**Product**
Hip-assist walking exoskeleton: a powered aid worn at the waist that helps both thighs swing.

**Who needs it and why**
- A rental firm lends units to walkers at parks and hill paths. Its customers tire on long walks and stairs.
- Units change wearers several times a day, get dropped and caught in rain, and are fitted by counter staff.

**Assistance**
- Peak torque of 15 N m from each leg's drive.
- Each leg takes a push of 49 N at the thigh, forward or back.
- Follows a leg swinging at up to 400°/s.
- 7 hours of use on one charge.

**Wearing**
- Ready-to-wear mass 2.1 kg.
- No wider than 420 mm at a middle waist setting, so that arms swing free.
- One size, set without tools, for waists up to 1,000 mm and thighs up to 500 mm round.
- Allows level walking, ordinary stairs, a 40° side step, and sitting on a chair with the unit on.
- Packs away without being taken apart.

**Safety and environment**
- The wearer can stop all assistance by hand, whatever the electronics are doing.
- With the power off, the wearer can walk on.
- Splash and dust protection to IP54.

**Fits with**
- Our shoulder harness, which hooks on at two points 180 mm apart on the front of the unit.

**Making**
- 3,000 units a year.
- We make small powered wearables. Our moulds may have two slides at most, and final assembly is done by hand at a bench.

## Design

**What the wearer's hip asks of the lever**

I take a hip joint 100 mm behind and 50 mm below the drive axis, with the thigh cuff 345 mm down the thigh. The distance from axis to cuff is then 426 mm with the thigh 20° back, 395 mm standing and 276 mm at 64° forward, which covers stairs. Sitting at 90° asks for 247 mm.

The drive gives 15.4 N m at its peak, so the cuff pushes with 15.4 / 0.276 = 56 N at the shortest lever and 36 N at the longest. The long lever bends the leg most.

**Drives on the belly, not beside the hips**

The usual place is beside each hip. One drive is 65 mm long, and the belt alone is about 370 mm wide, so two drives there make about 500 mm against the 420 mm allowed. I lay both drives end to end across the belly, with a crank at each end and the rods 210 mm apart.

A link of fixed length would drag its cuff 150 mm along the thigh in each full swing. The lever therefore telescopes by that amount.

**From 0.6 to 15 N m**

The motor is a bought outer-rotor kit: 0.2 N m rated and 0.6 N m peak. One planetary stage of 1 + 78/18 = 5.33 would need a motor of about 3 N m. Two equal stages give 28.4:1, and 0.6 × 28.4 × 0.9 = 15.4 N m peak, 5.1 N m rated. At 2,560 rpm the output turns at 540°/s. With the pack down to 12 V the motor loses 2.4 × 200 = 480 rpm, which leaves 439°/s.

Both stages share one broached ring gear. In the second stage each mesh carries 15.4 / (3 × 0.012 × 2) = 214 N. On 6 mm of face at module 0.5, the sun's teeth see about 230 MPa, so suns and planets are case-hardened 16MnCr5. Ring and carriers are 42CrMo4. Two 17 × 26 × 5 bearings hold the output. There is no brake, so an unpowered leg can turn the drive backward.

**Where the reaction goes**

A 4.76 mm arm of 6061-T6 takes each drive's torque to a glass-filled nylon wing on the belt. The wing is stiff on edge and springy flatwise, so it carries torque and still opens for a large waist. When the legs push opposite ways, torque also passes between the drives through the sleeve that joins them.

**A leg that swings out and slides**

The crank is forged 7075-T6, with a 12 mm hexagon pressed into the output so that reversing torque finds no play. It ends in a fork 42 mm below the drive axis, nearly level with the wearer's hip joint, where a fore-and-aft pin lets the leg go 45° out. The drive's torque pries across this pin: 36 N × 384 mm = 13.8 N m. The bushes' centres are 14.2 mm apart, so each takes about 970 N, and the drilled 6 mm pin sees about 150 MPa. It is hardened 420 stainless.

The tube is 17 × 20 mm with a 1.2 mm wall, the rod 11 × 14 mm, both extruded 6063-T6. Neither is round, so the cuff can't turn. Below its hinge fitting the tube carries 12.7 N m, or 31 MPa. At full reach the acetal guides still span 31 mm. The rod then sees 36 N × 170 mm = 6.1 N m, or 32 MPa. The guides' 0.3 mm clearance lets the cuff move about 1.8 mm each way there.

**Two packs either side of the buckle**

Eight 18650 cells in one row would lie 154 mm wide across the spine. Two rows of four leave the middle free for the buckle. Each pack holds 14.4 V × 3 Ah = 43 Wh and feeds the drive on its own side, so no pack carries both.

**Stopping by hand**

The lower left button opens a contact that clears a latch, and the latch cuts both drives' supply. The controller can't set it again; only the upper right button can.

**Processes for 3,000 a year**

- Shells, wings, docks and pack cases are injection moulded. The front shell needs two slides, for the crank openings; its switch holes lean away from the pull, so they are drilled in a jig.
- Tubes and rods are sawn from extrusions, so all their features are cross holes.
- Cranks are forged with 3° of draft, then milled.
- Drive housings are turned, gears hobbed, and internal teeth broached through.
- Frame arms are laser cut and bent on a 12 mm radius.
- Pads are pressed foam.

**Leads**

Each pack's harness lies in a groove in the belt pad and plugs in at the shoulder. The legs have no wiring. On the main board, signal leads with unlike pin-outs have different pole counts and can't be swapped. Battery leads have six poles and drive leads seven, the seventh for a thermal switch. That costs a second plug type; with one type, only the leads' length and their opposite board edges would keep them apart, and nobody could safely lengthen them.

**Assembly and service**

Each drive is closed and fitted with its arm, then the sleeve joins the two. The main board goes on saddles behind them. This core enters the front shell from the back, and six screws close the rear shell. Bezels, cranks, legs, belt halves and packs follow from outside. To reach the drives, the belt halves and cranks come off, the belly pads, which cover two of the six screws, are peeled away, and the sealant at the harness loops is cut.

**Check against the brief**

- Peak torque: not shown. It is 15.4 N m at an assumed gear efficiency of 90 %, but under 15 N m below 88 %. A built drive has to be measured; if it falls short, it needs a stronger motor.
- 49 N at the thigh: met by calculation for tube, rod and hinge pin. At full reach, where it exceeds what the drive can hold, the tube sees 42 MPa, the rod 44 MPa and the pin about 200 MPa. 6063-T6 yields from 170 MPa and bears about 70 MPa in fatigue; hardened 420 yields above 1,000 MPa. The nylon wing and cuff plate are to be tested.
- 400°/s: missed past 43° forward on a pack at 12 V. The drive gives 439°/s under working load, but at 64° the crank turns 1.26 times as fast as the thigh and would need 503°/s. A winding with more rpm per volt has to be worked out; peak torque can't be had at 400°/s, since it takes about 119 W at the motor's shaft and a pack gives 8 A × 14.4 V = 115 W.
- 7 hours: to be tested. 86 Wh allows an average of 12 W.
- Mass 2.1 kg: missed. My estimate is 2.28 kg. Would the buyer take that, and what the changes below add? Saving 0.18 kg on cells would cost four of the eight.
- Width: met, about 370 mm.
- Waist and thigh: set by hand, with webbing and hook tape; estimated at 1,140 mm and 560 mm; to be tested on wearers.
- Walking and stairs: only just reached for the hip joint assumed above, with 276 to 426 mm of lever, which uses the telescope's whole travel; other builds to be tested, once the third section named below gives them travel to spare.
- Side step: met, 45°.
- Sitting: missed by 29 mm of lever. The piston rests on its buffer, and cuff and belt must give the rest. For the assumed hip joint the telescope needs 426 − 247 = 179 mm of travel, and some builds will need more, so it must get a third section, whose travel, play and strength have to be worked out. Seated, a thigh 500 mm round also rises about 80 mm above the hip joint, and the drive axis lies only 50 mm above it, so crank and pod are in the thigh's way. Whether the belt lets them ride up far enough is to be tried on wearers.
- Packing away: met. The raised legs fold inward, side by side.
- Hand stop: missed if a drive's electronic switch fails shorted, since that drive then stays on. Each drive's supply must get a contact that the hand itself opens. The latch works without the controller; to be tested on finished boards.
- Walking with power off: free to turn, drag to be tested.
- IP54: to be tested. Lip seals, foam tape and gaskets close the pod.
- Drops and daily changes of wearer: to be tested on whole units.
- Harness: met, by webbing loops rooted 180 mm apart.
- 3,000 a year, two slides, bench assembly: met.

Other weak spots are mine to watch. The frame arm twists by an estimated 2.4° at peak torque. Only the controller limits the hip's range. Each crank must get a fixed stop both ways that bears 15.4 N m and the leg's swing. Its place has to be worked out: the crank goes in through a 22 mm bezel, and inside the drive the output's flange has only 2 mm outside its planet pins. The sealed pod has no fan, so the controller must cut the current when winding or shell gets warm. If it fails to, a thermal switch glued on each motor cover opens at 70 °C and clears the stop latch. How warm winding and shell are by then is to be tested.

**Still open**

The model that follows has none of this yet.

- Holding up release: crank stops, telescope, room for seated thighs, supply contacts for the hand stop, motor winding.
- For the buyer to answer: mass.

design.py (build123d, millimetres) builds the pieces and their assembly, and ends with product, the parts list, where each made piece names the folder of its shop programs. Its other words: bodies: what moves as one, the first standing still; joins: how the copies of a body hold; joints: a tree, each at 0 in the pose drawn; stops: copies that meet at the end of a range; couples: gears, screws, belts and cables; cables: drawn only; order: each copy with the way it comes from, and how far; show: about six seconds of the product at work; stands: false if it is held, hung or bolted down; mounted: what a wall, door or bench holds; yearly: how many are made in a year; spec: the ratings, loads, sizes and flows of such a product; drives: what moves each axis; tools: tool points with their payload. Part 1 of 4:

FILE: design.py
"""Hip-assist walking exoskeleton: a front pod with two geared drives, two telescopic thigh levers and a battery belt."""

import math
from bisect import bisect
from functools import cache
from itertools import accumulate

from build123d import *


# ---------------------------------------------------------------- axes (origin: the middle of the hip axis)
LEG_X, HINGE_DROP, COLLAR_DROP, CUFF_DROP, ROD_DROP = 105, 42, 259, 309, 331
HIP_BACK, HIP_FORWARD, SIDE_OUT, SIDE_IN, CUFF_TILT = 30, 110, 45, 90, 20
SLIDE_IN, SLIDE_OUT = 33, 117  # the lever is 276 to 426 long: in until the cuff block is just short of the collar, out as far as the tube allows
WEARER_HIP, WEARER_THIGH = (100, -50), 345  # y and z of the wearer's hip joint, and from there to the cuff
DRAFT = 0.75

# ---------------------------------------------------------------- pod
# From the middle outward: top x and z, bottom x and z, the ridge's y and z, fullness above and below the ridge.
POD_ROWS = [
    (0, 40, 0, -43, -30, 0, 1.8, 2.6), (30, 40.5, 30, -42.5, -30, 0, 1.8, 2.6), (45, 43, 45, -40.5, -29.5, 1, 1.8, 2.6),
    (54, 45.5, 54, -38, -28.5, 2, 1.8, 2.6), (61, 47.5, 61, -33.5, -26.5, 4, 1.8, 2.6), (67, 49.5, 68, -26, -22.5, 7, 1.8, 2.6),
    (72, 51.5, 74, -15, -16, 11, 1.8, 2.6), (78, 54, 83, -4, -7, 16, 1.8, 2.5), (88, 58, 97, 6, 5, 22, 1.9, 2.4),
    (99, 62, 112, 15, 18, 30, 2.1, 2.4), (110, 66, 126, 23, 32, 38, 2.6, 2.6),
]
POD_STATIONS, POD_POINTS, POD_LEAN = 67, 25, 3
SEAM_Y, SEAM_SWEEP, SEAM_GAP = 10, 410, 0.1  # the seam runs on y = SEAM_Y + x^2 / SEAM_SWEEP
BACK_Y, BACK_SWEEP, BACK_FULLNESS = 35, 520, 4
FRONT_WALL, REAR_WALL, LIP_AT, LIP_HEIGHT, REBATE = 2.2, 1.9, 1.1, 1, 1.8
FOAM_T, FOAM_GAP, TAPE_WIDTH = 1.5, 1, 1.2  # the foam seals are squeezed by a third
BROW_HEIGHT, BROW_HALF_WIDTH, BROW_SPREAD, BROW_FLANK, BROW_RISE, BROW_FADE = 3.2, 37, 0.25, 7, (15, 7), (-30, -2)
COVER_WALL, COVER_GAP, COVER_FOCUS = 1.0, 0.3, 70
COVER_EDGE = [(0, 32), (27, 32), (44, 34), (58, 39), (68, 41), (75, 37.5), (77, 29.5), (74, 17), (69, 3), (65.5, -12), (60.5, -26), (52, -34), (35, -38.5), (0, -39.5)]
SLOT_EDGE = [(0, 5.6), (10, 5.55), (19, 5.4), (27, 4.7), (33, 2.6), (37.5, -2.6), (36.6, -3.9), (33, -1.6), (27, -0.7), (14, -0.6), (0, -0.6)]
SEGMENTS, SEGMENT_Z, SEGMENT_HEIGHT = [(-13.8, 10), (0, 14.4), (13.8, 10)], 2.6, 2.8
TRIM_SEAT_Y, TRIM_T = -32.35, 0.5
GUIDE_SEAT_Y, GUIDE_PLATE, GUIDE_PRONG, GUIDE_LEG, GUIDE_PEG_X, GUIDE_PEG = -29.6, (54, 7, 1.2), 3.0, 1.1, 24, 1.6
LIGHT_BOARD, LIGHT_PADS = (56, 9, 1.0), 21.5
BUTTONS = {"upper": (94.5, 49.5, 20, 13, 24), "lower": (105.5, 20, 23, 11.5, 32)}  # x, z, length, width, slant
BUTTON_PROUD, BUTTON_CORNER, BUTTON_EDGE, BUTTON_PLAY, GRIP_RIB, GRIP_PITCH, GRIP_RIBS = 1.6, 4, 0.7, 0.3, (0.7, 0.25), 1.7, 9
BUTTON_T, BUTTON_TRAVEL, BUTTON_SOCKET, POCKET_FLOOR, POCKET_WALL = 3, 0.5, 2, 2, 1.2
SWITCH_BODY, SWITCH_BUSH, PLUNGER, PLUNGER_COLLAR = (8, 6), 6, (3, 8.5), (4.5, 1)
GRILLE_AT, GRILLE_PITCH, GRILLE_HOLE, GRILLE_ROWS = (82.5, 21.5), 2.6, 1.2, [(-2, -2, 0), (-1, -2, 1), (0, -2, 2), (1, -1, 2), (2, 0, 2), (3, 2, 2)]
SPEAKER_D, SPEAKER_T, SPEAKER_Y, SPEAKER_Z, VENT_T = 15, 3, 12, 23, 0.3
BEZEL_D, BEZEL_BORE, BEZEL_END, VISOR_END, ARCH_WALL = 26, 22, 76, 87, 1.3
KEYS = {"level": (52, 32), "power": (-65, 15)}  # x and length, in the top edge
CREST_HALF, CREST_WIDTH, CREST_PROUD = 34, 7, 0.7  # the raised strip between the keys
KEY_WIDTH, KEY_DEPTH, KEY_PROUD, KEY_SQUEEZE = 9, 3.6, 0.6, 0.25
LOOP_X, LOOP_WIDTH, LOOP_T, LOOP_EYE, LOOP_RISE, LOOP_PIN, LOOP_PIN_DEPTH = 90, 9, 0.8, 3, 8, (2.5, 20), 3.7
SHELL_SCREWS = [(18, 32, 10), (32, -34, 4)]  # x, z, and the y at which the bosses meet
SHOULDER_SCREW, ARM_SCREW, SADDLE_X = (104.5, 33.5), (79, 36), 45.6
BOSS, WELL, BOSS_FLOOR = (5.8, 2.3), (8.6, 6.0, 3.2), 2.0  # for 2.9 thread-forming screws
SMALL_BOSS = (4.6, 1.75)  # for 2.2 thread-forming screws
INSERT, INSERT_BOSS = (4, 4), 7.6  # for M3 screws
MAIN_BOARD, MAIN_BOARD_Y, MAIN_BOARD_SCREW_Z, PORT_Z = (97.2, 46, 1.2), 28.5, 18, 20
BOARD_SADDLE, BOARD_SADDLE_FOOT, SADDLE_THREAD = (6.4, 2), 12, (5, 6.2)  # width and wall; thread and hole depth
# The main board's sockets: x, and whether the mouth looks up (1) or down (-1); then width, depth, height and the plug's grip.
POWER_PORTS = {"left battery": (-32, 1), "right battery": (32, 1), "left drive": (-9.5, -1), "right drive": (9.5, -1)}
SIGNAL_PORTS = {"left switches": (-17.5, 1), "power key": (-8, 1), "speaker": (0, 1), "level key": (8.5, 1), "right switches": (17.5, 1),
                "left sensor": (-36, -1), "light": (24.5, -1), "right sensor": (36, -1)}
POWER_SOCKET, DRIVE_SOCKET, SIGNAL_PITCH = (16, 7.6, 2, 3), (18, 7.6, 2, 3), 1  # Pico-Lock 2.0 with 6 poles and with 7, so that battery and drive leads can't be swapped; JST SH
# Each pin-out has a number of poles of its own, so that unlike signal leads can't be swapped.
SIGNAL_POLES = {2: ["speaker"], 4: ["level key", "left sensor", "right sensor"], 5: ["left switches", "right switches"], 6: ["power key"], 7: ["light"]}
SIGNAL_SOCKETS = {poles: (poles * SIGNAL_PITCH + 2, 4.3, 2.9, 2) for poles in SIGNAL_POLES}
POWER_LEAD, FLAT_LEAD, SIGNAL_LEAD, PHASE_LEAD, WIRE = 3, 1.3, 1.2, 1.6, 0.8
CAP_LENGTH, CAP_RIM, CAP_VENTS, CAP_VENT = 4.2, 1, (-9, -3, 3), 4.4
BELLY_PAD, BELLY_PAD_AT, BELLY_PAD_SLANT, BELLY_PAD_CORNER = (62, 66, 8), (88, 27), 27, 19

# ---------------------------------------------------------------- drive (along its axis from the pod's middle)
MODULE, SUN_TEETH, PLANET_TEETH, RING_TEETH, PLANETS, BACKLASH = 0.5, 18, 30, 78, 3, 0.03
RING_ADDENDUM, SPLINE_BORE, SPLINE_D = 0.85, 8, 9  # the spline is a sun's teeth, ground down to their pitch circle
ORBIT = MODULE * (SUN_TEETH + PLANET_TEETH) / 2
STAGE_RATIO = 1 + RING_TEETH / SUN_TEETH
MOTOR_RATED, MOTOR_PEAK, MOTOR_RPM, GEAR_EFFICIENCY = 0.2, 0.6, 2560, 0.9  # N m, N m, and rpm under load
DRIVE_D, MOTOR_BORE, SPIGOT_D, RIM_BORE = 50, 47.4, 47.37, 41.4
COVER_START, COVER_COLLAR, COVER_SPIGOT_END, WEB = 3, (8, 9), 14, (9, 11)
RIM_SCREWS, RIM_ANGLES = (5.5, 11.5), (60, 180, 300)
HUB_D, HUB_END, STATOR_SEAT = 16, 24.5, 15
ROTOR_BEARING, ROTOR_BEARINGS_AT = (5, 11, 5), (13.5, 19.5)  # 685
STATOR_D, STATOR_STACK, COIL_HEAD, SLOTS, POLES = 40.6, 8, 2.2, 18, 20
ROTOR_D, YOKE_BORE, MAGNET_BORE, ROTOR_AT = 46.4, 44, 41.2, (14.5, 26.6)
BELL_WEB, BELL_BOSS, BELL_START, BELL_HOLES, SHAFT_SHOULDER = (25.8, 27.4), 13, 25, (6, 14, 8), 6.6
ROTOR_SPACER = (5.1, SHAFT_SHOULDER, ROTOR_BEARINGS_AT[1] - ROTOR_BEARINGS_AT[0] - ROTOR_BEARING[2])  # as wide as the land between the outer rings
MAGNET, MAGNET_AT, HOLDER_D, SHAFT_START = (6, 2.5), 8, 8, 10.8
DRIVER_D, DRIVER_T, DRIVER_AT, DRIVER_SCREW_R, DRIVER_ANGLES, DRIVER_PADS = 40, 1.0, 5, 16.5, (0, 120, 240), 6
PHASE_SPOTS, THERMISTOR_SPOT, LEAD_HOLE = [(-14, 6.6), (-14, 0), (-14, -6.6)], (4, 17), 3.2  # the motor's leads go straight through the cover and the board
THERMAL_SWITCH, THERMAL_SWITCH_AT, THERMAL_LEAD_X = (10, 4, 2), (6, -13), 3  # on the cover's web, over the driver board
SLEEVE_PORT, SLEEVE_PORT_ANGLE, SLEEVE_SLOT, GROMMET, GROMMET_SLIT = 9, 10, 4, (6.4, 12, 1), 0.1
RING_D, RING_AT, RING_PIN, GEAR_CASE_D, GEAR_COVER_T = 44, (28.6, 43.2), (2.5, 4), 47.6, 0.61
STAGE_1, CARRIER_AT, STAGE_2, FLANGE_AT = (29, 33), (33.3, 36.3), (36.6, 42.6), (42.9, 46.4)
PLANET_PIN, PLANET_BUSH, PLANET_PLAY, CARRIER_D, CARRIER_HOLE, SUN_PILOT, PILOT_LENGTH = 4, 5.5, 0.04, 31, 7, 6, 2.4
OUTPUT_BEARING, OUTPUT_BEARINGS_AT = (17, 26, 5), (47, 59)  # 6803
MOUNT_FACE, NOSE_D, NOSE_END, MOUNT_PCD, MOUNT_SCREWS = 49.5, 31, 68.5, 40, 6
OUTPUT_END = NOSE_END  # flush, so that the front shell comes off once the cranks are out
SEAL_WIDTH, CLIP_GROOVE, CLIP_T, CLIP = 4, 16.4, 0.6, (1.2, 0.46)
SENSE_AT, SENSE_RING, SENSE_SPACER = 55.5, (22, 4), (17.1, 19.5, 1.45)
SENSOR_AT, SENSOR_ANGLE, SENSOR_D = 56.4, 30, 3.5  # outboard of the frame arm's ear and between two of its screws, so that the probe goes in and comes out with the arm on
HEX, HEX_PILOT, HEX_MOUTH, HEX_DEPTH, CHIP_ROOM = 12, 12.1, 14, 11, 2
PRESS, BEARING_PRESS, RING_PLAY = 0.03, 0.015, 0.05

# ---------------------------------------------------------------- frame arm
ARM_T, ARM_BEND_R, ARM_Y, EAR_R, EAR_TAB = 4.76, 12, 34, 24.5, (-12, 31)
ARM_KNEES = [(98.5, 52), (80, 42.5)]  # its top edge passes under the harness loop's seat
TONGUE_WIDTH, TONGUE_TIP, TONGUE_PLAY = 35, 17, 0.15
WING_SCREWS = [(-1.5, 12.5), (1.5, -12.5)]

# ---------------------------------------------------------------- leg
CRANK_BEND_R, CRANK_CREASE, CRANK_WIDTH, CRANK_DEPTH = 20, 24, 17, 21
CRANK_ROWS = [(0, 20, 20, 2), (22.5, 20.3, 20, 2.4), (45, 20, 20.5, 3.2), (67.5, 18.1, 21.7, 4.3), (90, 17, 22.4, 5)]  # angle, width, depth, fullness
CRANK_FACETS = [(CRANK_DEPTH / 2, -CRANK_CREASE), (8.8, 4), (3, 11.5)]  # y and z of the creases on its front and back
CRANK_SCREW_SEAT, CRANK_SCREW_LENGTH, CRANK_WELL, STUB_LENGTH, STUB_LEAD, STUB_PLAY, STUB_CHAMFER = 91, 45, 9, 10.5, 2.5, 0.1, 0.5
CRANK_SHOULDER, CRANK_RELIEF = OUTPUT_BEARING[0], 0.5  # the shoulder bears on the output's end; round it the root stands clear of the shaft seal
FORK_GAP, TONGUE_T, TONGUE_RELIEF, PIN_D, PIN_HEAD, PIN_SOCKET = 10.2, 9, 0.25, 6, (7.5, 1.3), (3, 2.2)
BUSH, BUSH_PLAY, THRUST_WASHER = (8, 4), 0.04, (6.2, 14, 0.5)
TUBE, TUBE_WALL, TUBE_TOP = (17, 20, 3.5), 1.2, 53
FITTING_SHOULDER, PLUG_LENGTH, PLUG_BORE, BOND_GAP = 8.9, 20, 10, 0.12
ROD = (11, 14, 3)
ROD_BORE, ROD_BORE_SHIFT, SLIDE_PLAY, SEAT_PLAY = (8.6, 9.4, 1.9), 0.9, 0.3, 0.2  # the rear wall is thick enough to be tapped
COLLAR, COLLAR_HEIGHT, COLLAR_EDGE, COLLAR_LIP, COLLAR_SCREW_UP = (23, 26, 5), 12, 1.3, 1.6, 7.5
SET_SCREW, DOG, DOG_HOLE = (3, 4), (2, 1), 2.1  # ISO 4028
LINER_FLANGE, PISTON_LENGTH, PISTON_CROWN, PISTON_PIN = 1.2, 16, 1.5, (2, 14, 8)
WIPER_T, WIPER_GRIP, WIPER_PLAY, BUFFER_T = 1, 0.1, 0.2, 2
PISTON_TOP = TUBE_TOP + PLUG_LENGTH + BUFFER_T + SLIDE_IN
LINER_TOP = PISTON_TOP + PISTON_LENGTH + SLIDE_OUT + BUFFER_T
TUBE_END = COLLAR_DROP - COLLAR_LIP - WIPER_T - WIPER_PLAY - LINER_FLANGE
ROD_TOP = PISTON_TOP + PISTON_CROWN
END_CAP_HEIGHT, END_CAP_PLUG, END_CAP_VENT = 4, 4.5, 1.6

# ---------------------------------------------------------------- cuff (origin: its pivot)
PIVOT_STANDOFF, BLOCK, BLOCK_SCREW, BLOCK_COUNTERSINK, LUG_D, LUG_FILLET, DOME_SLOT, CUFF_PIN = 9, (9, 30, 2.8), 10.5, 6.8, 7, 2, (9.3, 12, 0.8), (3, 16)
LUG_HOLE, DOME_HOLE, CUFF_PIN_FREE = 3, 3.1, (2.1, 3.25)  # a coiled spring pin: fast in the lug, and dragging in the dome so that the cuff keeps its tilt
CUFF_R, CUFF_FRONT, CUFF_WALL, CUFF_PAD_T = 80, 4, 2.4, 6
CUFF_PLATE, CUFF_PLATE_CROWN, CUFF_PLATE_CORNER = (108, 68), 8, 15
CUFF_PAD, CUFF_PAD_CROWN, CUFF_PAD_CORNER = (130, 81), 9, 21
CUFF_BOSS, DOME_TOP_R, DOME_FOOT_R, DOME_BLEND = (32, 36, 4), 8.5, 9.5, [(8.8, -0.5), (11.5, 2.7), (18, 6.2)]
DOME_HOLLOW = (3.5, 8.2, 35)  # cored from the thigh's side: where it ends, its radius there and its flare
SEAT_ANGLE, SEAT_PROUD, SEAT_X, SEAT_HEIGHT, HOOK_WINDOW, HOOK_WIDTH = 30, 2.5, (25, 50), 40, (-11, 1), 22
CLASP_FROM, CLASP_TO, CLASP_HEIGHT, CLASP_T, CLASP_PIP, BAR_AT, CLASP_BAR, BAR_LENGTH, EAR_ROOT = -22, 20.5, 49, 2.2, 0.8, 25, 5, 57, 9
BAR_KNOB = 6.5
FACE_FROM, FACE_HEIGHT, FACE_CORNER, FACE_T, STITCH_INSET, STITCH = -16, 41, 7, 1.5, 2, (0.5, 0.3)
THIGH_STRAP, STRAP_T, THIGH_DEPTH, THIGH_CORNER, TAIL_GAP, STRAP_TAB = 47, 1.2, 112, 44, 3, (14, 1.5, 4)
HOOK_TAPE = (45, 1.5)

# ---------------------------------------------------------------- belt
BELT_TILT, BACK_AT, BACK_YAW, BELT_FLARE = 20, (48, 232, 16), 10, 30
BELT_COURSE = ((61,), (56, 74), (3,), (126, 50), (40,))  # from the back to the front: straights, and arcs as radius and angle
BELT_PAD_MIDDLE = 115
BACKING_T, BELT_PAD_T, WING_T, WING_TAB, PANEL_T = 1.5, 8, 7, 2.5, 0.5
WING_WALL, WING_END_WALL, WING_DRAFT = 3.5, 1.9, (2, 5)  # at the joint and at the far end; outside and inside
# Outlines in the flat: along the course, and across it.
BELT_TOP = [(0, 2), (10, 20), (21, 31), (36, 32), (55, 21), (80, 6), (104, -6), (126, -18), (146, -25), (168, -25), (200, -22)]
BELT_FOOT = [(215, -65), (185, -70), (155, -74), (130, -71), (105, -62), (84, -55), (71, -53), (62, -57), (52, -66), (35, -70), (14, -62), (-6, -49), (-14, -37), (-11, -21)]
PAD_END = [(232, -19), (242.5, -18.5), (246.5, -24), (247.5, -39), (252, -53), (249.5, -59), (240, -61)]
BACKING_END = [(222, -20), (229.5, -20), (232.3, -24), (233, -32), (234.5, -46), (235.5, -56), (233.5, -61), (226, -63)]  # short of the frame's tongue
WING_TOP, WING_BOTTOM = [(139, -28.5), (205, -22.5), (272, -16)], [(139, -77), (205, -67.5), (284, -57)]
PANEL_EDGE = [(154, -28.6), (198, -24.6), (243.5, -20.2), (251.5, -59.7), (202, -66.4), (154, -73.3)]
WING_STEP, WING_JOG, WING_FILLET, WING_RAMP = 150.5, 3.3, 1.2, 50
WING_RIB, WING_RIBS = (1.2, 36, 0.5), (170, 188, 206, 222)  # across the leaf, so that they leave it free to bend
WING_MIDDLE, WING_RIVETS, TONGUE_AT, TONGUE_SLANT, LATCH_WINDOW = 200, [(144.5, -38), (144.5, -66)], (252.5, -38.5), 6, (3, 13)
HARNESS_GROOVE, HARNESS_HOLE, HARNESS_HOLE_AT, WING_COUNTERSINK = (5, 3.7), 11, (18, -54), 7.6
HARNESS_WAY = [(34, -61), (58, -46), (72, -43), (86, -42), (100, -43), (115, -46), (130, -48), (145, -49), (160, -48.5), (175, -47), (190, -45), (205, -43), (220, -41.5), (235, -40)]  # under the pad
BELT_SOCKET, BELT_SOCKET_AT = (10.2, 11, 5.2, 4), 1  # XT30
WEBBING, WEBBING_DROP, BAR_D, BUCKLE_BAR_X, BUCKLE_HEIGHT, BUCKLE_T, BUCKLE_ENDS = 38, 4, 4, 29, 44, 10, (-43, 33)
WEBBING_END, BAR_OFFSET, LOCK_ANGLE, LOCK_R, ROLL_RUN, ROLL_TURNS = 20, 3, 40, 2.4, 24, 5  # the tails are rolled up behind the buckle; they let the waist out by 300

# ---------------------------------------------------------------- battery (origin: the middle of the pack's foot)
PACK_AT, PACK_HEIGHT, PACK_SPAN, PACK_T, PACK_SEAM = (39, -35), 81, 58, 28, 42
PACK_WALL, PACK_ROOF, TUB_WALL, TUB_LAP, DOCK_WALL, DOCK_PLAY, DOCK_SKIRT = 1.8, 2.8, 1.5, 4, 2.4, 0.2, 4
SUMP, DRAIN, DRAIN_X, DOCK_GASKET = 1.4, 5, 30, (22, 14, 2)  # the gasket is squeezed by 30 %
CELL, CELLS, CELL_PITCH, CELL_STRIP = (18.4, 65), 4, 19.3, (27, 8, 0.15)  # IEC 18650
HOLDER_T, HOLDER_HEIGHT, HOLDER_FLOOR, CUSHION_T, CUSHION_GAP, TAP_Y = 20.35, 6, 1.2, 3, 2, 7
BMS, BMS_AT, BMS_RIB_X, PACK_SOCKET, BLADE_XS = (72, 16, 1.2), 5.5, 33, (14, 6), (-4.5, -1.5, 1.5, 4.5)
TAB_X, TAB_SLOT, TAB_LENGTH, CHARGE_SOCKET, CHARGE_X = 30, (0.9, 9), 6, 8, -14
CELL_FOOT = BMS_AT + BMS[2] + CUSHION_GAP + HOLDER_FLOOR
LATCH_WIDTH, LATCH_T, LATCH_GROOVE, LATCH_LIP, LEDGE, BARB, CATCH_PLAY = 25, 1.6, 1.2, 9, (1.4, 5), 1.2, 0.1
LATCH_LEG, LATCH_FREE, LATCH_JOGGLE, LATCH_TAB = 2.4, 28, 4, 8
PLUG_FLANGE, PLUG_SCREW_X, PLUG_COUNTERSINK, PLUG_GAP = (35, 8, 3.5), 14.2, 5.7, 0.6  # the hood lands on the dock's rim before the gap between plug and socket closes
DOCK_RIB, DOCK_RIB_X, DOCK_SCREWS, HOOD_RIB_X = (7.5, 3.6), 14, (32, 6), 19


def sin(degrees):
    return math.sin(math.radians(degrees))


def cos(degrees):
    return math.cos(math.radians(degrees))


def tan(degrees):
    return math.tan(math.radians(degrees))


def polar(radius, angle):
    return radius * cos(angle), radius * sin(angle)


LOW = (Align.CENTER, Align.CENTER, Align.MIN)
HIGH = (Align.CENTER, Align.CENTER, Align.MAX)


# ================================================================ shaping aids
def across(y):
    """The plane at y that faces the front; its x and y are the pod's x and z."""
    return Plane.XZ.offset(-y)


def post(x, z, y_from, y_to, d, draft=0.5):
    """A drafted round post along y, d across at y_from; a negative draft makes it narrow toward y_to."""
    length = abs(y_to - y_from)
    return Solid.make_cone(d / 2, d / 2 + length * tan(draft), length, Plane((x, y_from, z), z_dir=(0, y_to - y_from, 0)))


def half_space(plane, size=600):
    """All that lies on the side to which the plane faces."""
    return Solid.make_box(size, size, size, Plane(plane.from_local_coords((-size / 2, -size / 2, 0)), plane.x_dir, plane.z_dir))


def closed(points):
    return Wire([Edge.make_spline([Vector(p) for p in points], periodic=True)])


def both_sides(half):
    return [*half, *((-x, z) for x, z in reversed(half[1:-1]))]


def sampled(wire, count):
    return [wire.position_at(k / count) for k in range(count)]


def inset(points, by):
    """A closed row of points in the XY plane, moved inward."""
    pairs = list(zip(points[-1:] + points[:-1], points[1:] + points[:1]))
    turn = math.copysign(1, sum(p.cross(after).Z for p, (_, after) in zip(points, pairs)))
    return [p + Vector(0, 0, turn).cross(after - before).normalized() * by for p, (before, after) in zip(points, pairs)]


def length_of(step):
    return step[0] if len(step) == 1 else step[0] * math.radians(abs(step[1]))


def trace(course, s, h=0.0):
    """Point and heading at s along a course that starts along +X, h to its left. An arc with a positive angle turns right."""
    x = y = heading = 0.0
    for step in (*course, (1e6,)):
        run = min(s, length_of(step)) if s > 0 else s
        if len(step) == 1 or run < 0:
            x, y = x + run * cos(heading), y - run * sin(heading)
        else:
            radius = math.copysign(step[0], step[1])
            after = heading + math.degrees(run / radius)
            x, y, heading = x + radius * (sin(after) - sin(heading)), y + radius * (cos(after) - cos(heading)), after
        s -= run
    return Vector(x + h * sin(heading), y + h * cos(heading)), heading


def laid(course, s, b, h):
    return trace(course, s, h)[0] + Vector(0, 0, b)


def band(course, h0, h1, start=0.0, end=None):
    """The section of a strip that follows a course, between h0 and h1."""
    marks = list(accumulate(length_of(step) for step in course))
    end = marks[-1] if end is None else end
    stops = [start, *(m for m in (0, *marks) if start + 1e-6 < m < end - 1e-6), end]

    def side(h):
        for a, b in zip(stops, stops[1:]):
            (p, first), (m, _), (q, last) = (trace(course, s, h) for s in (a, (a + b) / 2, b))
            yield Edge.make_line(p, q) if abs(first - last) < 1e-6 else Edge.make_three_point_arc(p, m, q)

    ends = [Edge.make_line(trace(course, s, h0)[0], trace(course, s, h1)[0]) for s in (start, end)]
    return Face(Wire([*side(h0), ends[1], *side(h1), ends[0]]))


def slab(course, h0, h1, start, end, b0=-110, b1=70):
    return Solid.extrude(Pos(0, 0, b0) * band(course, h0, h1, start, end), (0, 0, b1 - b0))


def trimmed(sheet, place, edge, profile, middle=None):
    """What is left of a sheet inside an edge. place(x, y, h) lays the flat on it; profile: (inset, h) up the edge."""
    wall = Shell.make_loft([Wire([Edge.make_spline([place(p.X, p.Y, h) for p in inset(edge, by)], periodic=True, parameters=list(range(len(edge) + 1)))]) for by, h in profile], ruled=len(profile) == 2)
    middle = sum(edge, Vector()) / len(edge) if middle is None else middle
    inside = place(middle.X, middle.Y, (profile[0][1] + profile[-1][1]) / 2)
    parts = sheet.split(wall, keep=Keep.ALL)
    return min(parts, key=lambda part: (not part.is_inside(inside), part.volume))


def pillow(thickness):
    """The edge of a pressed pad whose flat back lies at h = 0."""
    return [(0.25, 1), (0, -0.12 * thickness), (0.06 * thickness, -0.42 * thickness), (0.22 * thickness, -0.7 * thickness), (0.48 * thickness, -0.92 * thickness), (0.76 * thickness, -1.07 * thickness)]


def eye(radius, thickness, tail, way=1, close=25):
    """The course of a strap's end that goes round a bar and lies back on itself."""
    run = (radius * (1 + cos(close)) - 2 * radius * (1 - cos(close)) - thickness - 0.1) / sin(close)
    return (radius, way * (180 + close)), (run,), (2 * radius, -way * close), (tail,)


def barrel(size, crown, corner):
    """An outline with straight ends and crowned long sides."""
    x, y = size[0] / 2, size[1] / 2
    with BuildSketch() as sketch:
        with BuildLine():
            for way in (1, -1):
                ThreePointArc((-x, way * (y - crown)), (0, way * y), (x, way * (y - crown)))
                Line((way * x, y - crown), (way * x, crown - y))
        make_face()
        fillet(sketch.vertices(), corner)
    return sketch.face()


def rounded(size, grow=0.0):
    """A rounded rectangle (width, depth, corner), grown all round."""
    with BuildSketch() as sketch:
        RectangleRounded(size[0] + 2 * grow, size[1] + 2 * grow, size[2] + grow)
    return sketch.face()


def stadium(span, width):
    with BuildSketch() as sketch:
        SlotCenterToCenter(span, width)
    return sketch.face()


def drafted(face, plane, length, draft=DRAFT):
    """A face laid on a plane and drawn along its normal (against it, if the length is negative), narrowing by the draft."""
    if draft < 0:
        return drafted(Face(face.outer_wire().offset_2d(abs(length) * tan(-draft))), plane.offset(length), -length, -draft)
    if length < 0:
        plane, face = Plane(plane.origin, plane.x_dir, -plane.z_dir), face.mirror(Plane.XZ)
    face = face if face.normal_at().Z > 0 else -face
    return Solid.extrude_taper(plane * face, plane.z_dir * abs(length), draft)


def turned(profile):
    """The half section (r, z) of a turned piece, for revolve."""
    return Face(Wire.make_polygon([(r, 0, z) for r, z in profile]))


def teeth(count, addendum=1.0, dedendum=1.25, backlash=BACKLASH):
    """Involute teeth of 20 degrees, the first on +X: each flank as three points, by turns from root to tip and from tip to root."""
    pitch = MODULE * count / 2
    base, root, tip = pitch * cos(20), pitch - dedendum * MODULE, pitch + addendum * MODULE

    def half(r):
        pressure = math.acos(min(base / r, 1))
        return math.degrees((math.pi * MODULE / 2 - backlash) / 2 / pitch + tan(20) - math.radians(20) - math.tan(pressure) + pressure)

    radii = (root, (max(root, base) + tip) / 2 - 0.1 * MODULE, tip)
    return [[polar(r, 360 * k / count + way * half(r)) for r in radii[::-way]] for k in range(count) for way in (-1, 1)]


def gear(count):
    flanks = teeth(count)
    lands = [Edge.make_line(a[-1], b[0]) for a, b in zip(flanks, flanks[1:] + flanks[:1])]
    return Face(Wire([edge for flank, land in zip(flanks, lands) for edge in (Edge.make_three_point_arc(*flank), land)]))


# ================================================================ frames
BELT = Rot(BELT_TILT, 0, 0)
BACK = BELT * Pos(BACK_AT) * Rot(0, 0, -BACK_YAW)  # x along the right back pad, y outward, z up
FLARE = BACK * Rot(0, -BELT_FLARE, 0)  # the right belt half is a straight sweep along this z


def on_belt(s, b, h):
    """The plane that touches the belt there, facing outward, in the belt half's own coordinates."""
    point, heading = trace(BELT_COURSE, s, h)
    return Plane(point + Vector(0, 0, b), x_dir=(cos(heading), -sin(heading), 0), z_dir=(sin(heading), cos(heading), 0))


WING_FLOOR = BACKING_T + WING_T - WING_WALL
# The belt joint, on the floor of the wing's channel: x into the pod, y down, z outward.
JOINT_ON_BELT = on_belt(*TONGUE_AT, WING_FLOOR).location * Rot(0, 0, -TONGUE_SLANT)
JOINT = Plane(FLARE * JOINT_ON_BELT)


def seam(x):
    return SEAM_Y + x * x / SEAM_SWEEP


def belly(x):
    return BACK_Y + x * x / BACK_SWEEP


MOUTH_TOP, MOUTH_FOOT = (Vector(x, seam(x), z) for x, z in (POD_ROWS[-1][0:2], POD_ROWS[-1][2:4]))
MOUTH = Plane((MOUTH_TOP + MOUTH_FOOT) / 2, x_dir=(0, 1, 0), z_dir=Vector(0, 1, 0).cross(MOUTH_TOP - MOUTH_FOOT))
CAP_FACE = Plane(MOUTH.origin - JOINT.x_dir * CAP_LENGTH, MOUTH.x_dir, MOUTH.z_dir)


def other_side(place):
    """The place of a left copy, for a piece that is mirrored in, or symmetric about, its own YZ plane."""
    plane = Plane(place) if isinstance(place, Location) else place
    o, x, z = plane.origin, plane.x_dir, plane.z_dir
    return Plane((-o.X, o.Y, o.Z), x_dir=(x.X, -x.Y, -x.Z), z_dir=(-z.X, z.Y, z.Z)).location


def pair(place):
    return [other_side(place), place if isinstance(place, Location) else place.location]


def mirrored(part):
    with BuildPart() as other:
        add(part)
        mirror(about=Plane.YZ, mode=Mode.REPLACE)
    return other.part


# ================================================================ the pod's skin
@cache
def pod_stations():
    """The rows at even steps from the left mouth to the right one, on curves that never overshoot them."""
    rows = [(-r[0], r[1], -r[2], *r[3:]) for r in POD_ROWS[:0:-1]] + POD_ROWS
    steps = [math.hypot((b[0] - a[0] + b[2] - a[2]) / 2, 0.6 * (b[3] - a[3]), 0.4 * (b[4] - a[4])) for a, b in zip(rows, rows[1:])]
    rates = [[(v - u) / h for u, v in zip(a, b)] for a, b, h in zip(rows, rows[1:], steps)]
    slopes = [rates[0], *([2 * p * q / (p + q) if p * q > 0 else 0 for p, q in zip(a, b)] for a, b in zip(rates, rates[1:])), rates[-1]]
    marks, stations = [0, *accumulate(steps)], []
    for i in range(POD_STATIONS):
        s = marks[-1] * i / (POD_STATIONS - 1)
        k = min(bisect(marks, s), len(steps)) - 1
        t, h = (s - marks[k]) / steps[k], steps[k]
        stations.append([(1 + 2 * t) * (1 - t) ** 2 * a + t * (1 - t) ** 2 * h * p + t * t * (3 - 2 * t) * b + t * t * (t - 1) * h * q for a, b, p, q in zip(rows[k], rows[k + 1], slopes[k], slopes[k + 1])])
    return stations


def ease(value, start, end):
    t = min(max((value - start) / (end - start), 0), 1)
    return t * t * (3 - 2 * t)


def brow(x, z):
    """How far the raised middle of the front, which carries the light, stands out."""
    edge = BROW_HALF_WIDTH - BROW_SPREAD * z
    return BROW_HEIGHT * ease(abs(x), edge + BROW_FLANK, edge) * ease(z, *BROW_RISE) * ease(z, *BROW_FADE)


def pod_section(row, side):
    """Evenly spaced points from the top of the seam to its bottom, over the front (side -1) or the back (side 1)."""
    top_x, top_z, foot_x, foot_z, ridge_y, ridge_z, above, below = row
    x_at = lambda z: foot_x + (top_x - foot_x) * (z - foot_z) / (top_z - foot_z)
    if side > 0:
        ridge_z, above, below = (top_z + foot_z) / 2, BACK_FULLNESS, BACK_FULLNESS
        ridge_y = belly(x_at(ridge_z))
    depth, fine = abs(ridge_y - seam(x_at(ridge_z))), []
    for k in range(361):
        power, half = (above, top_z - ridge_z) if k < 180 else (below, foot_z - ridge_z)
        out = sin(k / 2) ** (2 / power) if 0 < k < 360 else 0
        z = ridge_z + (half - math.copysign(depth * tan(POD_LEAN), half) * out) * abs(cos(k / 2)) ** (2 / power)
        fine.append(Vector(x_at(z), seam(x_at(z)) + side * (SEAM_GAP + depth * out) - (side < 0) * brow(x_at(z), z), z))
    run = [0, *accumulate((b - a).length for a, b in zip(fine, fine[1:]))]
    spots = [(bisect(run, s := run[-1] * k / (POD_POINTS - 1)) - 1, s) for k in range(1, POD_POINTS - 1)]
    return [fine[0], *(fine[i] + (fine[i + 1] - fine[i]) * ((s - run[i]) / (run[i + 1] - run[i])) for i, s in spots), fine[-1]]


@cache
def pod_grid(side):
    """For each section its points, the step in its plane that leads 1 mm under the skin at each, and its tangents at the seam."""
    grid, sections = [pod_section(row, side) for row in pod_stations()], []
    for i, points in enumerate(grid):
        down = points[-1] - points[0]
        down = Vector(down.X, 0, down.Z).normalized()
        ends = [Vector(0, side, 0) + down * tan(POD_LEAN), Vector(0, -side, 0) + down * tan(POD_LEAN)]
        normal, steps = Vector(0, 1, 0).cross(down), []
        for j, point in enumerate(points):
            along = grid[min(i + 1, len(grid) - 1)][j] - grid[max(i - 1, 0)][j]
            over = ends[j > 0] if j in (0, len(points) - 1) else points[j + 1] - points[j - 1]
            inward = along.cross(over).normalized() * -side
            flat = inward - normal * inward.dot(normal)
            steps.append(flat / flat.dot(flat))
        sections.append((points, steps, [way.normalized() * (points[2] - points[1]).length for way in ends]))
    return sections


def pod_curve(section, side, depth):
    """A section's line at a depth under the skin, and its two ends on the seam."""
    points, steps, ends = section
    points = [p + step * depth for p, step in zip(points, steps)]
    for j in (0, -1):
        points[j] = Vector(points[j].X, seam(points[j].X) + side * SEAM_GAP, points[j].Z)
    return Edge.make_spline(points, ends, parameters=list(range(len(points))), scale=False), points[0], points[-1]


def chain(*points):
    return [Edge.make_line(a, b) for a, b in zip(points, points[1:])]


@cache
def pod_body(side, depth):
    """All that lies deeper than this under the front or the back, and on past the seam."""
    past, wires = Vector(0, -12 * side, 0), []
    for section in pod_grid(side):
        curve, top, foot = pod_curve(section, side, depth)
        wires.append(Wire([curve, *chain(foot, foot + past, top + past, top)]))
    return Solid.make_loft(wires)


@cache
def pod_layer(outer, inner):
    """The layer between two depths under the front."""
    wires = []
    for section in pod_grid(-1):
        (a, a_top, a_foot), (b, b_top, b_foot) = pod_curve(section, -1, outer), pod_curve(section, -1, inner)
        wires.append(Wire([a, *chain(a_foot, b_foot), b, *chain(b_top, a_top)]))
    return Solid.make_loft(wires)


def pod_wall(side, wall):
    """A shell's bare wall. The front one has a lip that laps into a rebate of the rear one, and squeezes the tape that lies there."""
    lap, split = Vector(0, LIP_HEIGHT if side < 0 else REBATE, 0), LIP_AT - 0.08 * (1 + side)
    wires = []
    for section in pod_grid(side):
        (a, a_top, a_foot), (_, m_top, m_foot) = pod_curve(section, side, 0), pod_curve(section, side, split)
        points = [p + step * wall for p, step in zip(*section[:2])]
        _, b_top, b_foot = pod_curve(section, side, wall)
        points[0], points[-1] = b_top + lap, b_foot + lap
        ends = [way * (1 - side * lap.Y / way.length) for way in section[2]]
        b = Edge.make_spline(points, ends, parameters=list(range(len(points))), scale=False)
        wires.append(Wire([a, *chain(a_foot, m_foot, m_foot + lap, points[-1]), b, *chain(points[0], m_top + lap, m_top, a_top)]))
    return Solid.make_loft(wires)


@cache
def on_front(x, z):
    return min((point for point, _ in pod_body(-1, 0).find_intersection_points(Axis((x, -60, z), (0, 1, 0)))), key=lambda point: point.Y)


def on_top(x):
    """The plane that touches the pod's top edge at x: its x along the seam, its z outward."""
    edge = [points[0] for points, _, _ in pod_grid(-1)]
    k = bisect([p.X for p in edge], x)
    way = edge[k] - edge[k - 1]
    return Plane(edge[k - 1] + way * ((x - edge[k - 1].X) / way.X) + Vector(0, SEAM_GAP, 0), x_dir=way, z_dir=way.cross(Vector(0, 1, 0)))


@cache
def cover_cone(grow):
    """The cover's edge is cut square to the skin, by a cone from a point behind the pod."""
    focus = Vector(0, COVER_FOCUS, 0)
    rays = [on_front(abs(x), z) - focus for x, z in both_sides(COVER_EDGE)]
    edge = [Vector(math.copysign(r.X, x), r.Z) * (COVER_FOCUS / -r.Y) for r, (x, _) in zip(rays, both_sides(COVER_EDGE))]
    edge = inset(edge, -grow)
    return Solid.make_loft([closed([focus + Vector(p.X, -COVER_FOCUS, p.Y) * f for p in edge]) for f in (0.7, 1.6)], ruled=True)


def light_slot(grow):
    edge = inset([Vector(p) for p in both_sides(SLOT_EDGE)], -grow)
    return Solid.extrude(Face(closed([(p.X, -45, p.Y) for p in edge])), (0, 25, 0))


def segments(grow, y_from, length):
    return [drafted(rounded((width, SEGMENT_HEIGHT, 0.8), grow), across(y_from).shift_origin((x, y_from, SEGMENT_Z)), length, 0) for x, width in SEGMENTS]


@cache
def button_face(name):
    """The plane of a button's top. The button moves square to it."""
    x, z, length, width, slant = BUTTONS[name]
    spot = lambda along, over: on_front(x + along * cos(slant) - over * sin(slant), z + along * sin(slant) + over * cos(slant))
    along, over = spot(length / 3, 0) - spot(-length / 3, 0), spot(0, width / 3) - spot(0, -width / 3)
    return Plane(on_front(x, z), x_dir=along, z_dir=along.cross(over)).offset(BUTTON_PROUD)


def switch_seat(name):
    """The back of a pocket's floor, which its switch's shoulder lies on."""
    return button_face(name).offset(-BUTTON_T - BUTTON_TRAVEL - POCKET_FLOOR)


def pocket(name, deeper=0.0, wider=0.0):
    """The shallow pocket in which a button lies. Its two flanks toward the pod's middle lean out, so that the mould draws along y."""
    face, depth, (length, width) = button_face(name), BUTTON_T + BUTTON_TRAVEL + deeper, BUTTONS[name][2:4]
    pull = face.to_local_coords(face.origin - Vector(0, 1, 0))
    lean = pull * (depth / pull.Z)
    floor = face.offset(-depth) * rounded((length, width, BUTTON_CORNER), BUTTON_PLAY + wider)
    top = face * Pos(lean.X / 2, lean.Y / 2) * rounded((length + abs(lean.X), width + abs(lean.Y), BUTTON_CORNER), BUTTON_PLAY + wider + depth * tan(3))
    return Solid.make_loft([floor.outer_wire(), top.outer_wire()], ruled=True)


def sides(solids):
    return [copy for solid in solids for copy in (solid, solid.mirror(Plane.YZ))]


def tube_post(x, z, y_from, y_to, size):
    return post(x, z, y_from, y_to, size[0], DRAFT) - post(x, z, y_from, y_to, size[1], -0.6)


def insert_post(x, z, y_from, y_to):
    """A hollow post whose mouth has no draft, for a threaded insert."""
    seat = Solid.make_cylinder(INSERT[0] / 2, INSERT[1] + 2, Plane((x, y_from, z), z_dir=(0, y_to - y_from, 0)))
    return tube_post(x, z, y_from, y_to, (INSERT_BOSS, INSERT[0] - 0.1)) - seat


def saddle(x, y_from, y_to, height):
    """A rib that cradles a drive's housing."""
    rib = drafted(rounded((1.1, height, 0.3)), Plane((x, y_from, 0), x_dir=(1, 0, 0), z_dir=(0, y_to - y_from, 0)), abs(y_to - y_from), -0.5)
    return rib - Solid.make_cylinder(GEAR_CASE_D / 2 + 0.1, 10, Plane.YZ.offset(x - 5))

def loop_notch():
    half = LOOP_WIDTH / 2 + 0.3
    return Face(Wire.make_polygon([(way * x, way * y) for way in (1, -1) for x, y in ((half, -2.8), (half + 1.4, 0), (half, 2.8))]))


def top_notches():
    """The notches in the seam for the two keys and the two harness loops."""
    keys = [drafted(stadium(length - KEY_WIDTH, KEY_WIDTH - 2 * KEY_SQUEEZE), on_top(x).offset(3), KEY_PROUD - KEY_DEPTH - 3, 0) for x, length in KEYS.values()]
    return keys + sides([drafted(loop_notch(), on_top(LOOP_X).offset(3), -7.5, 0)])


def crank_bore():
    return Solid.make_cylinder(BEZEL_D / 2 + 0.03, 45, Plane.YZ.offset(NOSE_END - 6))


def arch_lining():
    """Closes the shell round the crank's opening."""
    r = BEZEL_D / 2 + ARCH_WALL
    with BuildPart() as lining:
        with BuildSketch(Plane.YZ.offset(BEZEL_END - 3)):
            with BuildLine():
                arc = ThreePointArc(polar(r, 88), (r, 0), polar(r, -88))
                Polyline(arc @ 0, (-2 * r, r + 1), (-2 * r, -r - 1), arc @ 1)
            make_face()
        extrude(amount=LEG_X - BEZEL_END)
    return lining.part.solid()


def grille():
    spots = [(GRILLE_AT[0] + GRILLE_PITCH * (k - row / 2), GRILLE_AT[1] + GRILLE_PITCH * row * cos(30)) for row, first, last in GRILLE_ROWS for k in range(first, last + 1)]
    return [Solid.make_cylinder(GRILLE_HOLE / 2, 28, across(SPEAKER_Y + 1).shift_origin((x, SPEAKER_Y + 1, z))) for x, z in spots]


def front_shell_blank():
    with BuildPart() as fittings:
        add(sides([tube_post(x, z, y, -35, BOSS) for x, z, y in (*SHELL_SCREWS, (*SHOULDER_SCREW, ARM_Y))]))
        add(sides([insert_post(*ARM_SCREW, ARM_Y, -35)]))
        add(sides([saddle(SADDLE_X, -14, -36, 36), arch_lining()]))
        add(sides([pocket(name, POCKET_FLOOR, POCKET_WALL) for name in BUTTONS]))
        add(sides([tube_post(GRILLE_AT[0], SPEAKER_Z, SPEAKER_Y, -20, (SPEAKER_D + 1, SPEAKER_D - 1.4))]))
        add(drafted(rounded((*GUIDE_PLATE[:2], 2)), across(GUIDE_SEAT_Y).shift_origin((0, GUIDE_SEAT_Y, SEGMENT_Z)), 5, -3))
        add(pod_body(-1, (COVER_WALL + FRONT_WALL) / 2), mode=Mode.INTERSECT)
    with BuildPart() as shell:
        add(pod_wall(-1, FRONT_WALL))
        add(pod_layer(-1, COVER_WALL + 0.1) & cover_cone(COVER_GAP), mode=Mode.SUBTRACT)
        add((light_slot(0) & pod_layer(-1, COVER_WALL + 0.7)) - half_space(across(TRIM_SEAT_Y)))  # the trim's seat
        add(fittings.solids())
        add(segments(0.1, -20, 20), mode=Mode.SUBTRACT)
        add(sides([pocket(name) for name in BUTTONS]), mode=Mode.SUBTRACT)
        add(sides([crank_bore()]), mode=Mode.SUBTRACT)
        add(sides(grille()), mode=Mode.SUBTRACT)
        add(top_notches(), mode=Mode.SUBTRACT)
    return shell.part


def make_front_shell():
    with BuildPart() as shell:
        add(front_shell_blank())
        add(sides([Solid.make_cylinder(SWITCH_BUSH / 2, POCKET_FLOOR + 2, switch_seat(name).offset(-1)) for name in BUTTONS]), mode=Mode.SUBTRACT)
    return shell.part


def screw_wells():
    """x, z, and the y at which each of the rear shell's screw wells ends."""
    return [*SHELL_SCREWS, (*SHOULDER_SCREW, ARM_Y + ARM_T)]


def loop_cradles():
    """Two ribs that seat a harness loop's pin under the top wall."""
    top, ribs = on_top(LOOP_X), []
    for way in (1, -1):
        seat = top.from_local_coords((way * (LOOP_PIN[1] / 2 - 1), 0, -LOOP_PIN_DEPTH))
        rib = drafted(rounded((4.1, 1.1, 0.3)), Plane(seat - Vector(0, 1, 0), x_dir=top.z_dir, z_dir=(0, 1, 0)), 22, -0.5)
        pin = Solid.make_cylinder(LOOP_PIN[0] / 2 + 0.03, 6, Plane(seat - top.x_dir * 3, z_dir=top.x_dir))
        lip = Solid.make_box(8, 4.6, 4, Plane(top.from_local_coords((way * (LOOP_PIN[1] / 2 - 1) - 4, -2.3, -FRONT_WALL - 0.4)), top.x_dir, top.z_dir))
        ribs.append(rib - half_space(Plane(seat + top.y_dir * 0.3, z_dir=-top.y_dir)) - pin - lip)
    return ribs


def key_seats():
    """Two ribs under each key take the finger's push."""
    seats = [(on_top(x), way * (length / 2 - 4)) for x, length in KEYS.values() for way in (1, -1)]
    return [drafted(rounded((5, 1.1, 0.3)), Plane(top.from_local_coords((along, 0, -KEY_DEPTH)) - Vector(0, 1, 0), x_dir=top.z_dir, z_dir=(0, 1, 0)), 26, -0.5) for top, along in seats]


def crest():
    """The raised strip on the top edge, just behind the seam."""
    corners = [(0.8, 0.05), (-CREST_PROUD, 0.05), (-CREST_PROUD + 0.45, CREST_WIDTH), (1.4, CREST_WIDTH + 2)]
    sections = [section for section in pod_grid(1) if abs(section[0][0].X) < CREST_HALF]
    return Solid.make_loft([Wire.make_polygon([pod_curve(section, 1, depth)[1] + Vector(0, y, 0) for depth, y in corners]) for section in sections])


def make_rear_shell():
    with BuildPart() as fittings:
        add(sides([post(x, z, y, 70, WELL[0]) for x, z, y in screw_wells()]))
        add(sides(loop_cradles()))
        add(key_seats())
        add(pod_body(1, REAR_WALL / 2), mode=Mode.INTERSECT)
    with BuildPart() as shell:
        add(pod_wall(1, REAR_WALL))
        add(crest())
        add(fittings.solids())
        add(sides([post(x, z, y + BOSS_FLOOR, 70, WELL[1]) for x, z, y in screw_wells()]), mode=Mode.SUBTRACT)
        add(sides([Solid.make_cylinder(WELL[2] / 2, BOSS_FLOOR + 2, across(y + BOSS_FLOOR + 1).shift_origin((x, y + BOSS_FLOOR + 1, z))) for x, z, y in screw_wells()]), mode=Mode.SUBTRACT)
        add(top_notches(), mode=Mode.SUBTRACT)
    return shell.part


def make_seam_tapes():
    """The tape in the rear shell's rebate: one length along the bottom, and five between the notches along the top."""
    outer, face = FRONT_WALL - TAPE_WIDTH, REBATE - FOAM_T
    corners = [(depth, Vector(0, y, 0)) for depth, y in ((outer, face), (FRONT_WALL, face), (FRONT_WALL, REBATE), (outer, REBATE))]
    foot, top = (Solid.make_loft([Wire.make_polygon([pod_curve(section, 1, depth)[end] + step for depth, step in corners]) for section in pod_grid(1)]) for end in (2, 1))
    with BuildPart() as upper:
        add(top)
        add(top_notches(), mode=Mode.SUBTRACT)
    return [foot, *upper.solids().sort_by(Axis.X)]


def make_front_cover():
    with BuildPart() as cover:
        add(pod_layer(0, COVER_WALL))
        add(cover_cone(0), mode=Mode.INTERSECT)
        add(light_slot(0.1), mode=Mode.SUBTRACT)
    return cover.part


def trim_outline():
    with BuildSketch() as sketch:
        with BuildLine():
            edge = sampled(closed(both_sides(SLOT_EDGE)), 160)
            for k in range(0, len(edge), 10):
                Spline(*(edge + edge)[k:k + 11])
        make_face()
        for x, width in SEGMENTS:
            with Locations((x, SEGMENT_Z)):
                RectangleRounded(width + 0.2, SEGMENT_HEIGHT + 0.2, 0.9, mode=Mode.SUBTRACT)
    return sketch.face()


def make_light_trim():
    with BuildPart() as trim:
        extrude(trim_outline(), TRIM_T, dir=(0, 0, 1))
    return trim.part


def make_light_guide():
    with BuildPart() as guide:
        with BuildSketch():
            RectangleRounded(*GUIDE_PLATE[:2], 2)
        extrude(amount=-GUIDE_PLATE[2])
        with BuildSketch():
            for x, width in SEGMENTS:
                with Locations((x, 0)):
                    RectangleRounded(width, SEGMENT_HEIGHT, 0.8)
        extrude(amount=GUIDE_PRONG, taper=1)
        with Locations((-GUIDE_PEG_X, 0, -GUIDE_PLATE[2]), (GUIDE_PEG_X, 0, -GUIDE_PLATE[2])):
            Cylinder(GUIDE_PEG, GUIDE_LEG, align=HIGH)
            Cylinder(GUIDE_PEG / 2, GUIDE_LEG + LIGHT_BOARD[2], align=HIGH)
    return guide.part


@cache
def make_button(name):
    """A cap with slanted grip ribs, bonded on its switch's plunger. The origin is the middle of its face."""
    outline = (*BUTTONS[name][2:4], BUTTON_CORNER)
    with BuildPart() as button:
        add(drafted(rounded(outline), Plane.XY.offset(-BUTTON_T), BUTTON_T, 1))
        chamfer(button.edges().group_by(Axis.Z)[-1], BUTTON_EDGE)
        with BuildSketch():
            with GridLocations(GRIP_PITCH, 0, GRIP_RIBS, 1):
                SlotOverall(outline[1] - 2 * BUTTON_EDGE - 3, GRIP_RIB[0], rotation=120)
        extrude(amount=GRIP_RIB[1])
        with Locations((0, 0, -BUTTON_T)):
            Cylinder(PLUNGER[0] / 2 + 0.03, BUTTON_SOCKET, align=LOW, mode=Mode.SUBTRACT)
    return button.part


def make_upper_button_right():
    return make_button("upper")


def make_lower_button_right():
    return make_button("lower")


def make_upper_button_left():
    return mirrored(make_button("upper"))


def make_lower_button_left():
    return mirrored(make_button("lower"))


def make_bezel():
    """Lines the opening round the crank's root; its visor follows the arch in the shoulder."""
    with BuildPart() as bezel:
        with BuildSketch(Plane.XY.offset(NOSE_END)):
            Circle(BEZEL_D / 2)
        extrude(amount=VISOR_END - NOSE_END, taper=0.5)
        with Locations((0, 0, NOSE_END)):
            Cone(BEZEL_BORE / 2, BEZEL_BORE / 2 + 0.2, VISOR_END - NOSE_END, align=LOW, mode=Mode.SUBTRACT)
        with BuildSketch(Plane.YZ):
            Polygon((-BEZEL_D, BEZEL_END), (0, BEZEL_END), (BEZEL_D * 0.35, VISOR_END + 1), (-BEZEL_D, VISOR_END + 1), align=None)
        extrude(amount=BEZEL_D, both=True, mode=Mode.SUBTRACT)
    return bezel.part


def loop_course():
    """A drop of webbing: wide at its eye, narrow round the pin; its ends lap along one flank and are sewn there."""
    small, span = LOOP_PIN[0] / 2 + LOOP_T / 2 + 0.05, LOOP_RISE + LOOP_PIN_DEPTH
    lean = math.degrees(math.asin((LOOP_EYE - small) / span))
    flank = span * cos(lean)
    lap = (flank - LOOP_PIN_DEPTH,)
    course = (lap, (LOOP_EYE - LOOP_T / 2 - 0.05, 180 + 2 * lean), (flank,), (small, 180 - 2 * lean), lap)
    pin = trace(course, sum(map(length_of, course[:3])), -small)[0]
    return course, Pos(0, 0, -LOOP_PIN_DEPTH) * Plane.YZ.location * Rot(0, 0, 90 + lean) * Pos(-pin)


def make_harness_loop():
    with BuildPart() as loop:
        extrude(band(loop_course()[0], -LOOP_T / 2, LOOP_T / 2), LOOP_WIDTH / 2, both=True)
    return loop.part


def make_loop_seal():
    """Sealant fills the notch round a harness loop."""
    with BuildPart() as seal:
        extrude(Pos(0, 0, -0.6) * loop_notch(), FOAM_T, dir=(0, 0, -1))
        add(loop_course()[1] * make_harness_loop(), mode=Mode.SUBTRACT)
    return seal.part


def make_belly_pad():
    width, height, thickness = BELLY_PAD
    with BuildPart() as pad:
        sheet = Solid.make_box(2 * width, 2 * height, thickness, Plane((-width, -height, 0)))
        add(trimmed(sheet, lambda x, y, h: Vector(x, y, -h), sampled(rounded((width, height, BELLY_PAD_CORNER)).outer_wire(), 40), pillow(thickness)))
    return pad.part


def cap_outline(grow):
    front, back = pod_grid(-1)[-1], pod_grid(1)[-1]
    (a, a_top, a_foot), (b, b_top, b_foot) = pod_curve(front, -1, -grow), pod_curve(back, 1, -grow)
    return Wire([a, *chain(a_foot, b_foot), b, *chain(b_top, a_top)])


def cap_slot():
    """The way of the frame's tongue, and of the belt's socket behind it, through the shoulder cap."""
    plane = Plane(JOINT.from_local_coords((-6, 0, -ARM_T / 2)), x_dir=JOINT.y_dir, z_dir=JOINT.x_dir)
    window = Pos(0, -BELT_SOCKET[2] / 2) * rounded((BELT_SOCKET[0] + 0.3, ARM_T + BELT_SOCKET[2] + 0.3, 0.3))
    return drafted(rounded((TONGUE_WIDTH + 0.3, ARM_T + 0.3, 0.3)), plane, 36, -0.5) + drafted(window, plane, 36, -0.6)


def cap_depth(depth):
    """The step along the tongue that leads so far out of the mouth."""
    return JOINT.x_dir * (depth / JOINT.x_dir.dot(MOUTH.z_dir))


GASKET = Plane(MOUTH.origin + cap_depth(FOAM_GAP - FOAM_T / 2), MOUTH.x_dir, MOUTH.z_dir)


def gasket_outline():
    """It covers the shells' ends, and its slit hugs the tongue and the belt's socket."""
    half = [(TONGUE_WIDTH / 2, -0.1), (TONGUE_WIDTH / 2, 0.1 - ARM_T), (BELT_SOCKET[0] / 2, 0.1 - ARM_T), (BELT_SOCKET[0] / 2, 0.2 - ARM_T - BELT_SOCKET[2])]
    edges = [JOINT.from_local_coords((0, way * (y - 0.2), z)) for way in (1, -1) for y, z in half[::way]]
    slit = [GASKET.to_local_coords(p + cap_depth(-GASKET.to_local_coords(p).Z)) for p in edges]
    rim = MOUTH.to_local_coords(cap_outline(-CAP_RIM - 0.15))
    return Face(Wire.make_polygon([(p.X, p.Y) for p in sampled(rim, 90)]), [Wire.make_polygon([(p.X, p.Y) for p in slit])])


def make_mouth_gasket():
    with BuildPart() as gasket:
        extrude(gasket_outline(), FOAM_T / 2, both=True)
    return gasket.part


@cache
def make_shoulder_cap_right():
    """It rides on the tongue; the wing's end presses it on the gasket."""
    way = JOINT.x_dir * -CAP_LENGTH
    with BuildPart() as cap:
        add(Solid.make_loft([cap_outline(0), Pos(way) * cap_outline(-0.35)], ruled=True))
        add(cap_slot(), mode=Mode.SUBTRACT)
        hollow = Solid.make_loft([Pos(way * -0.1) * cap_outline(-CAP_RIM), Pos(cap_depth(FOAM_GAP)) * cap_outline(-CAP_RIM - 0.1)], ruled=True)
        add(hollow, mode=Mode.SUBTRACT)
        for along in CAP_VENTS:
            spot = MOUTH.origin + MOUTH.y_dir * along
            spot = min((p for p in sampled(cap_outline(0), 160) if p.Y < seam(p.X)), key=lambda p: abs((p - spot).dot(MOUTH.y_dir)))
            add(drafted(rounded((CAP_VENT, 2.2, 0.5)), Plane(spot + way * 0.55, x_dir=JOINT.y_dir, z_dir=way), 4, -2), mode=Mode.SUBTRACT)
    return cap.part


def make_shoulder_cap_left():
    return mirrored(make_shoulder_cap_right())


# ================================================================ frame arms
def arm_folds():
    """Each bend of the right arm: the ends of the line where the mid-surfaces meet, and the ways into it and out of it."""
    x, y = MOUNT_FACE + ARM_T / 2, ARM_Y + ARM_T / 2
    first = (Vector(x, y, EAR_TAB[0]), Vector(x, y, EAR_TAB[1]), Vector(0, 1, 0), Vector(1, 0, 0))
    edges = [JOINT.from_local_coords((0, way * TONGUE_WIDTH / 2, -ARM_T / 2)) for way in (1, -1)]
    low, high = (p + JOINT.x_dir * ((y - p.Y) / JOINT.x_dir.Y) for p in edges)
    line = (high - low).normalized()
    return [first, (low, high, Vector(0, 1, 0).cross(line), line.cross(JOINT.z_dir))]


def set_back(fold):
    return (ARM_BEND_R + ARM_T / 2) * tan(fold[2].get_angle(fold[3]) / 2)
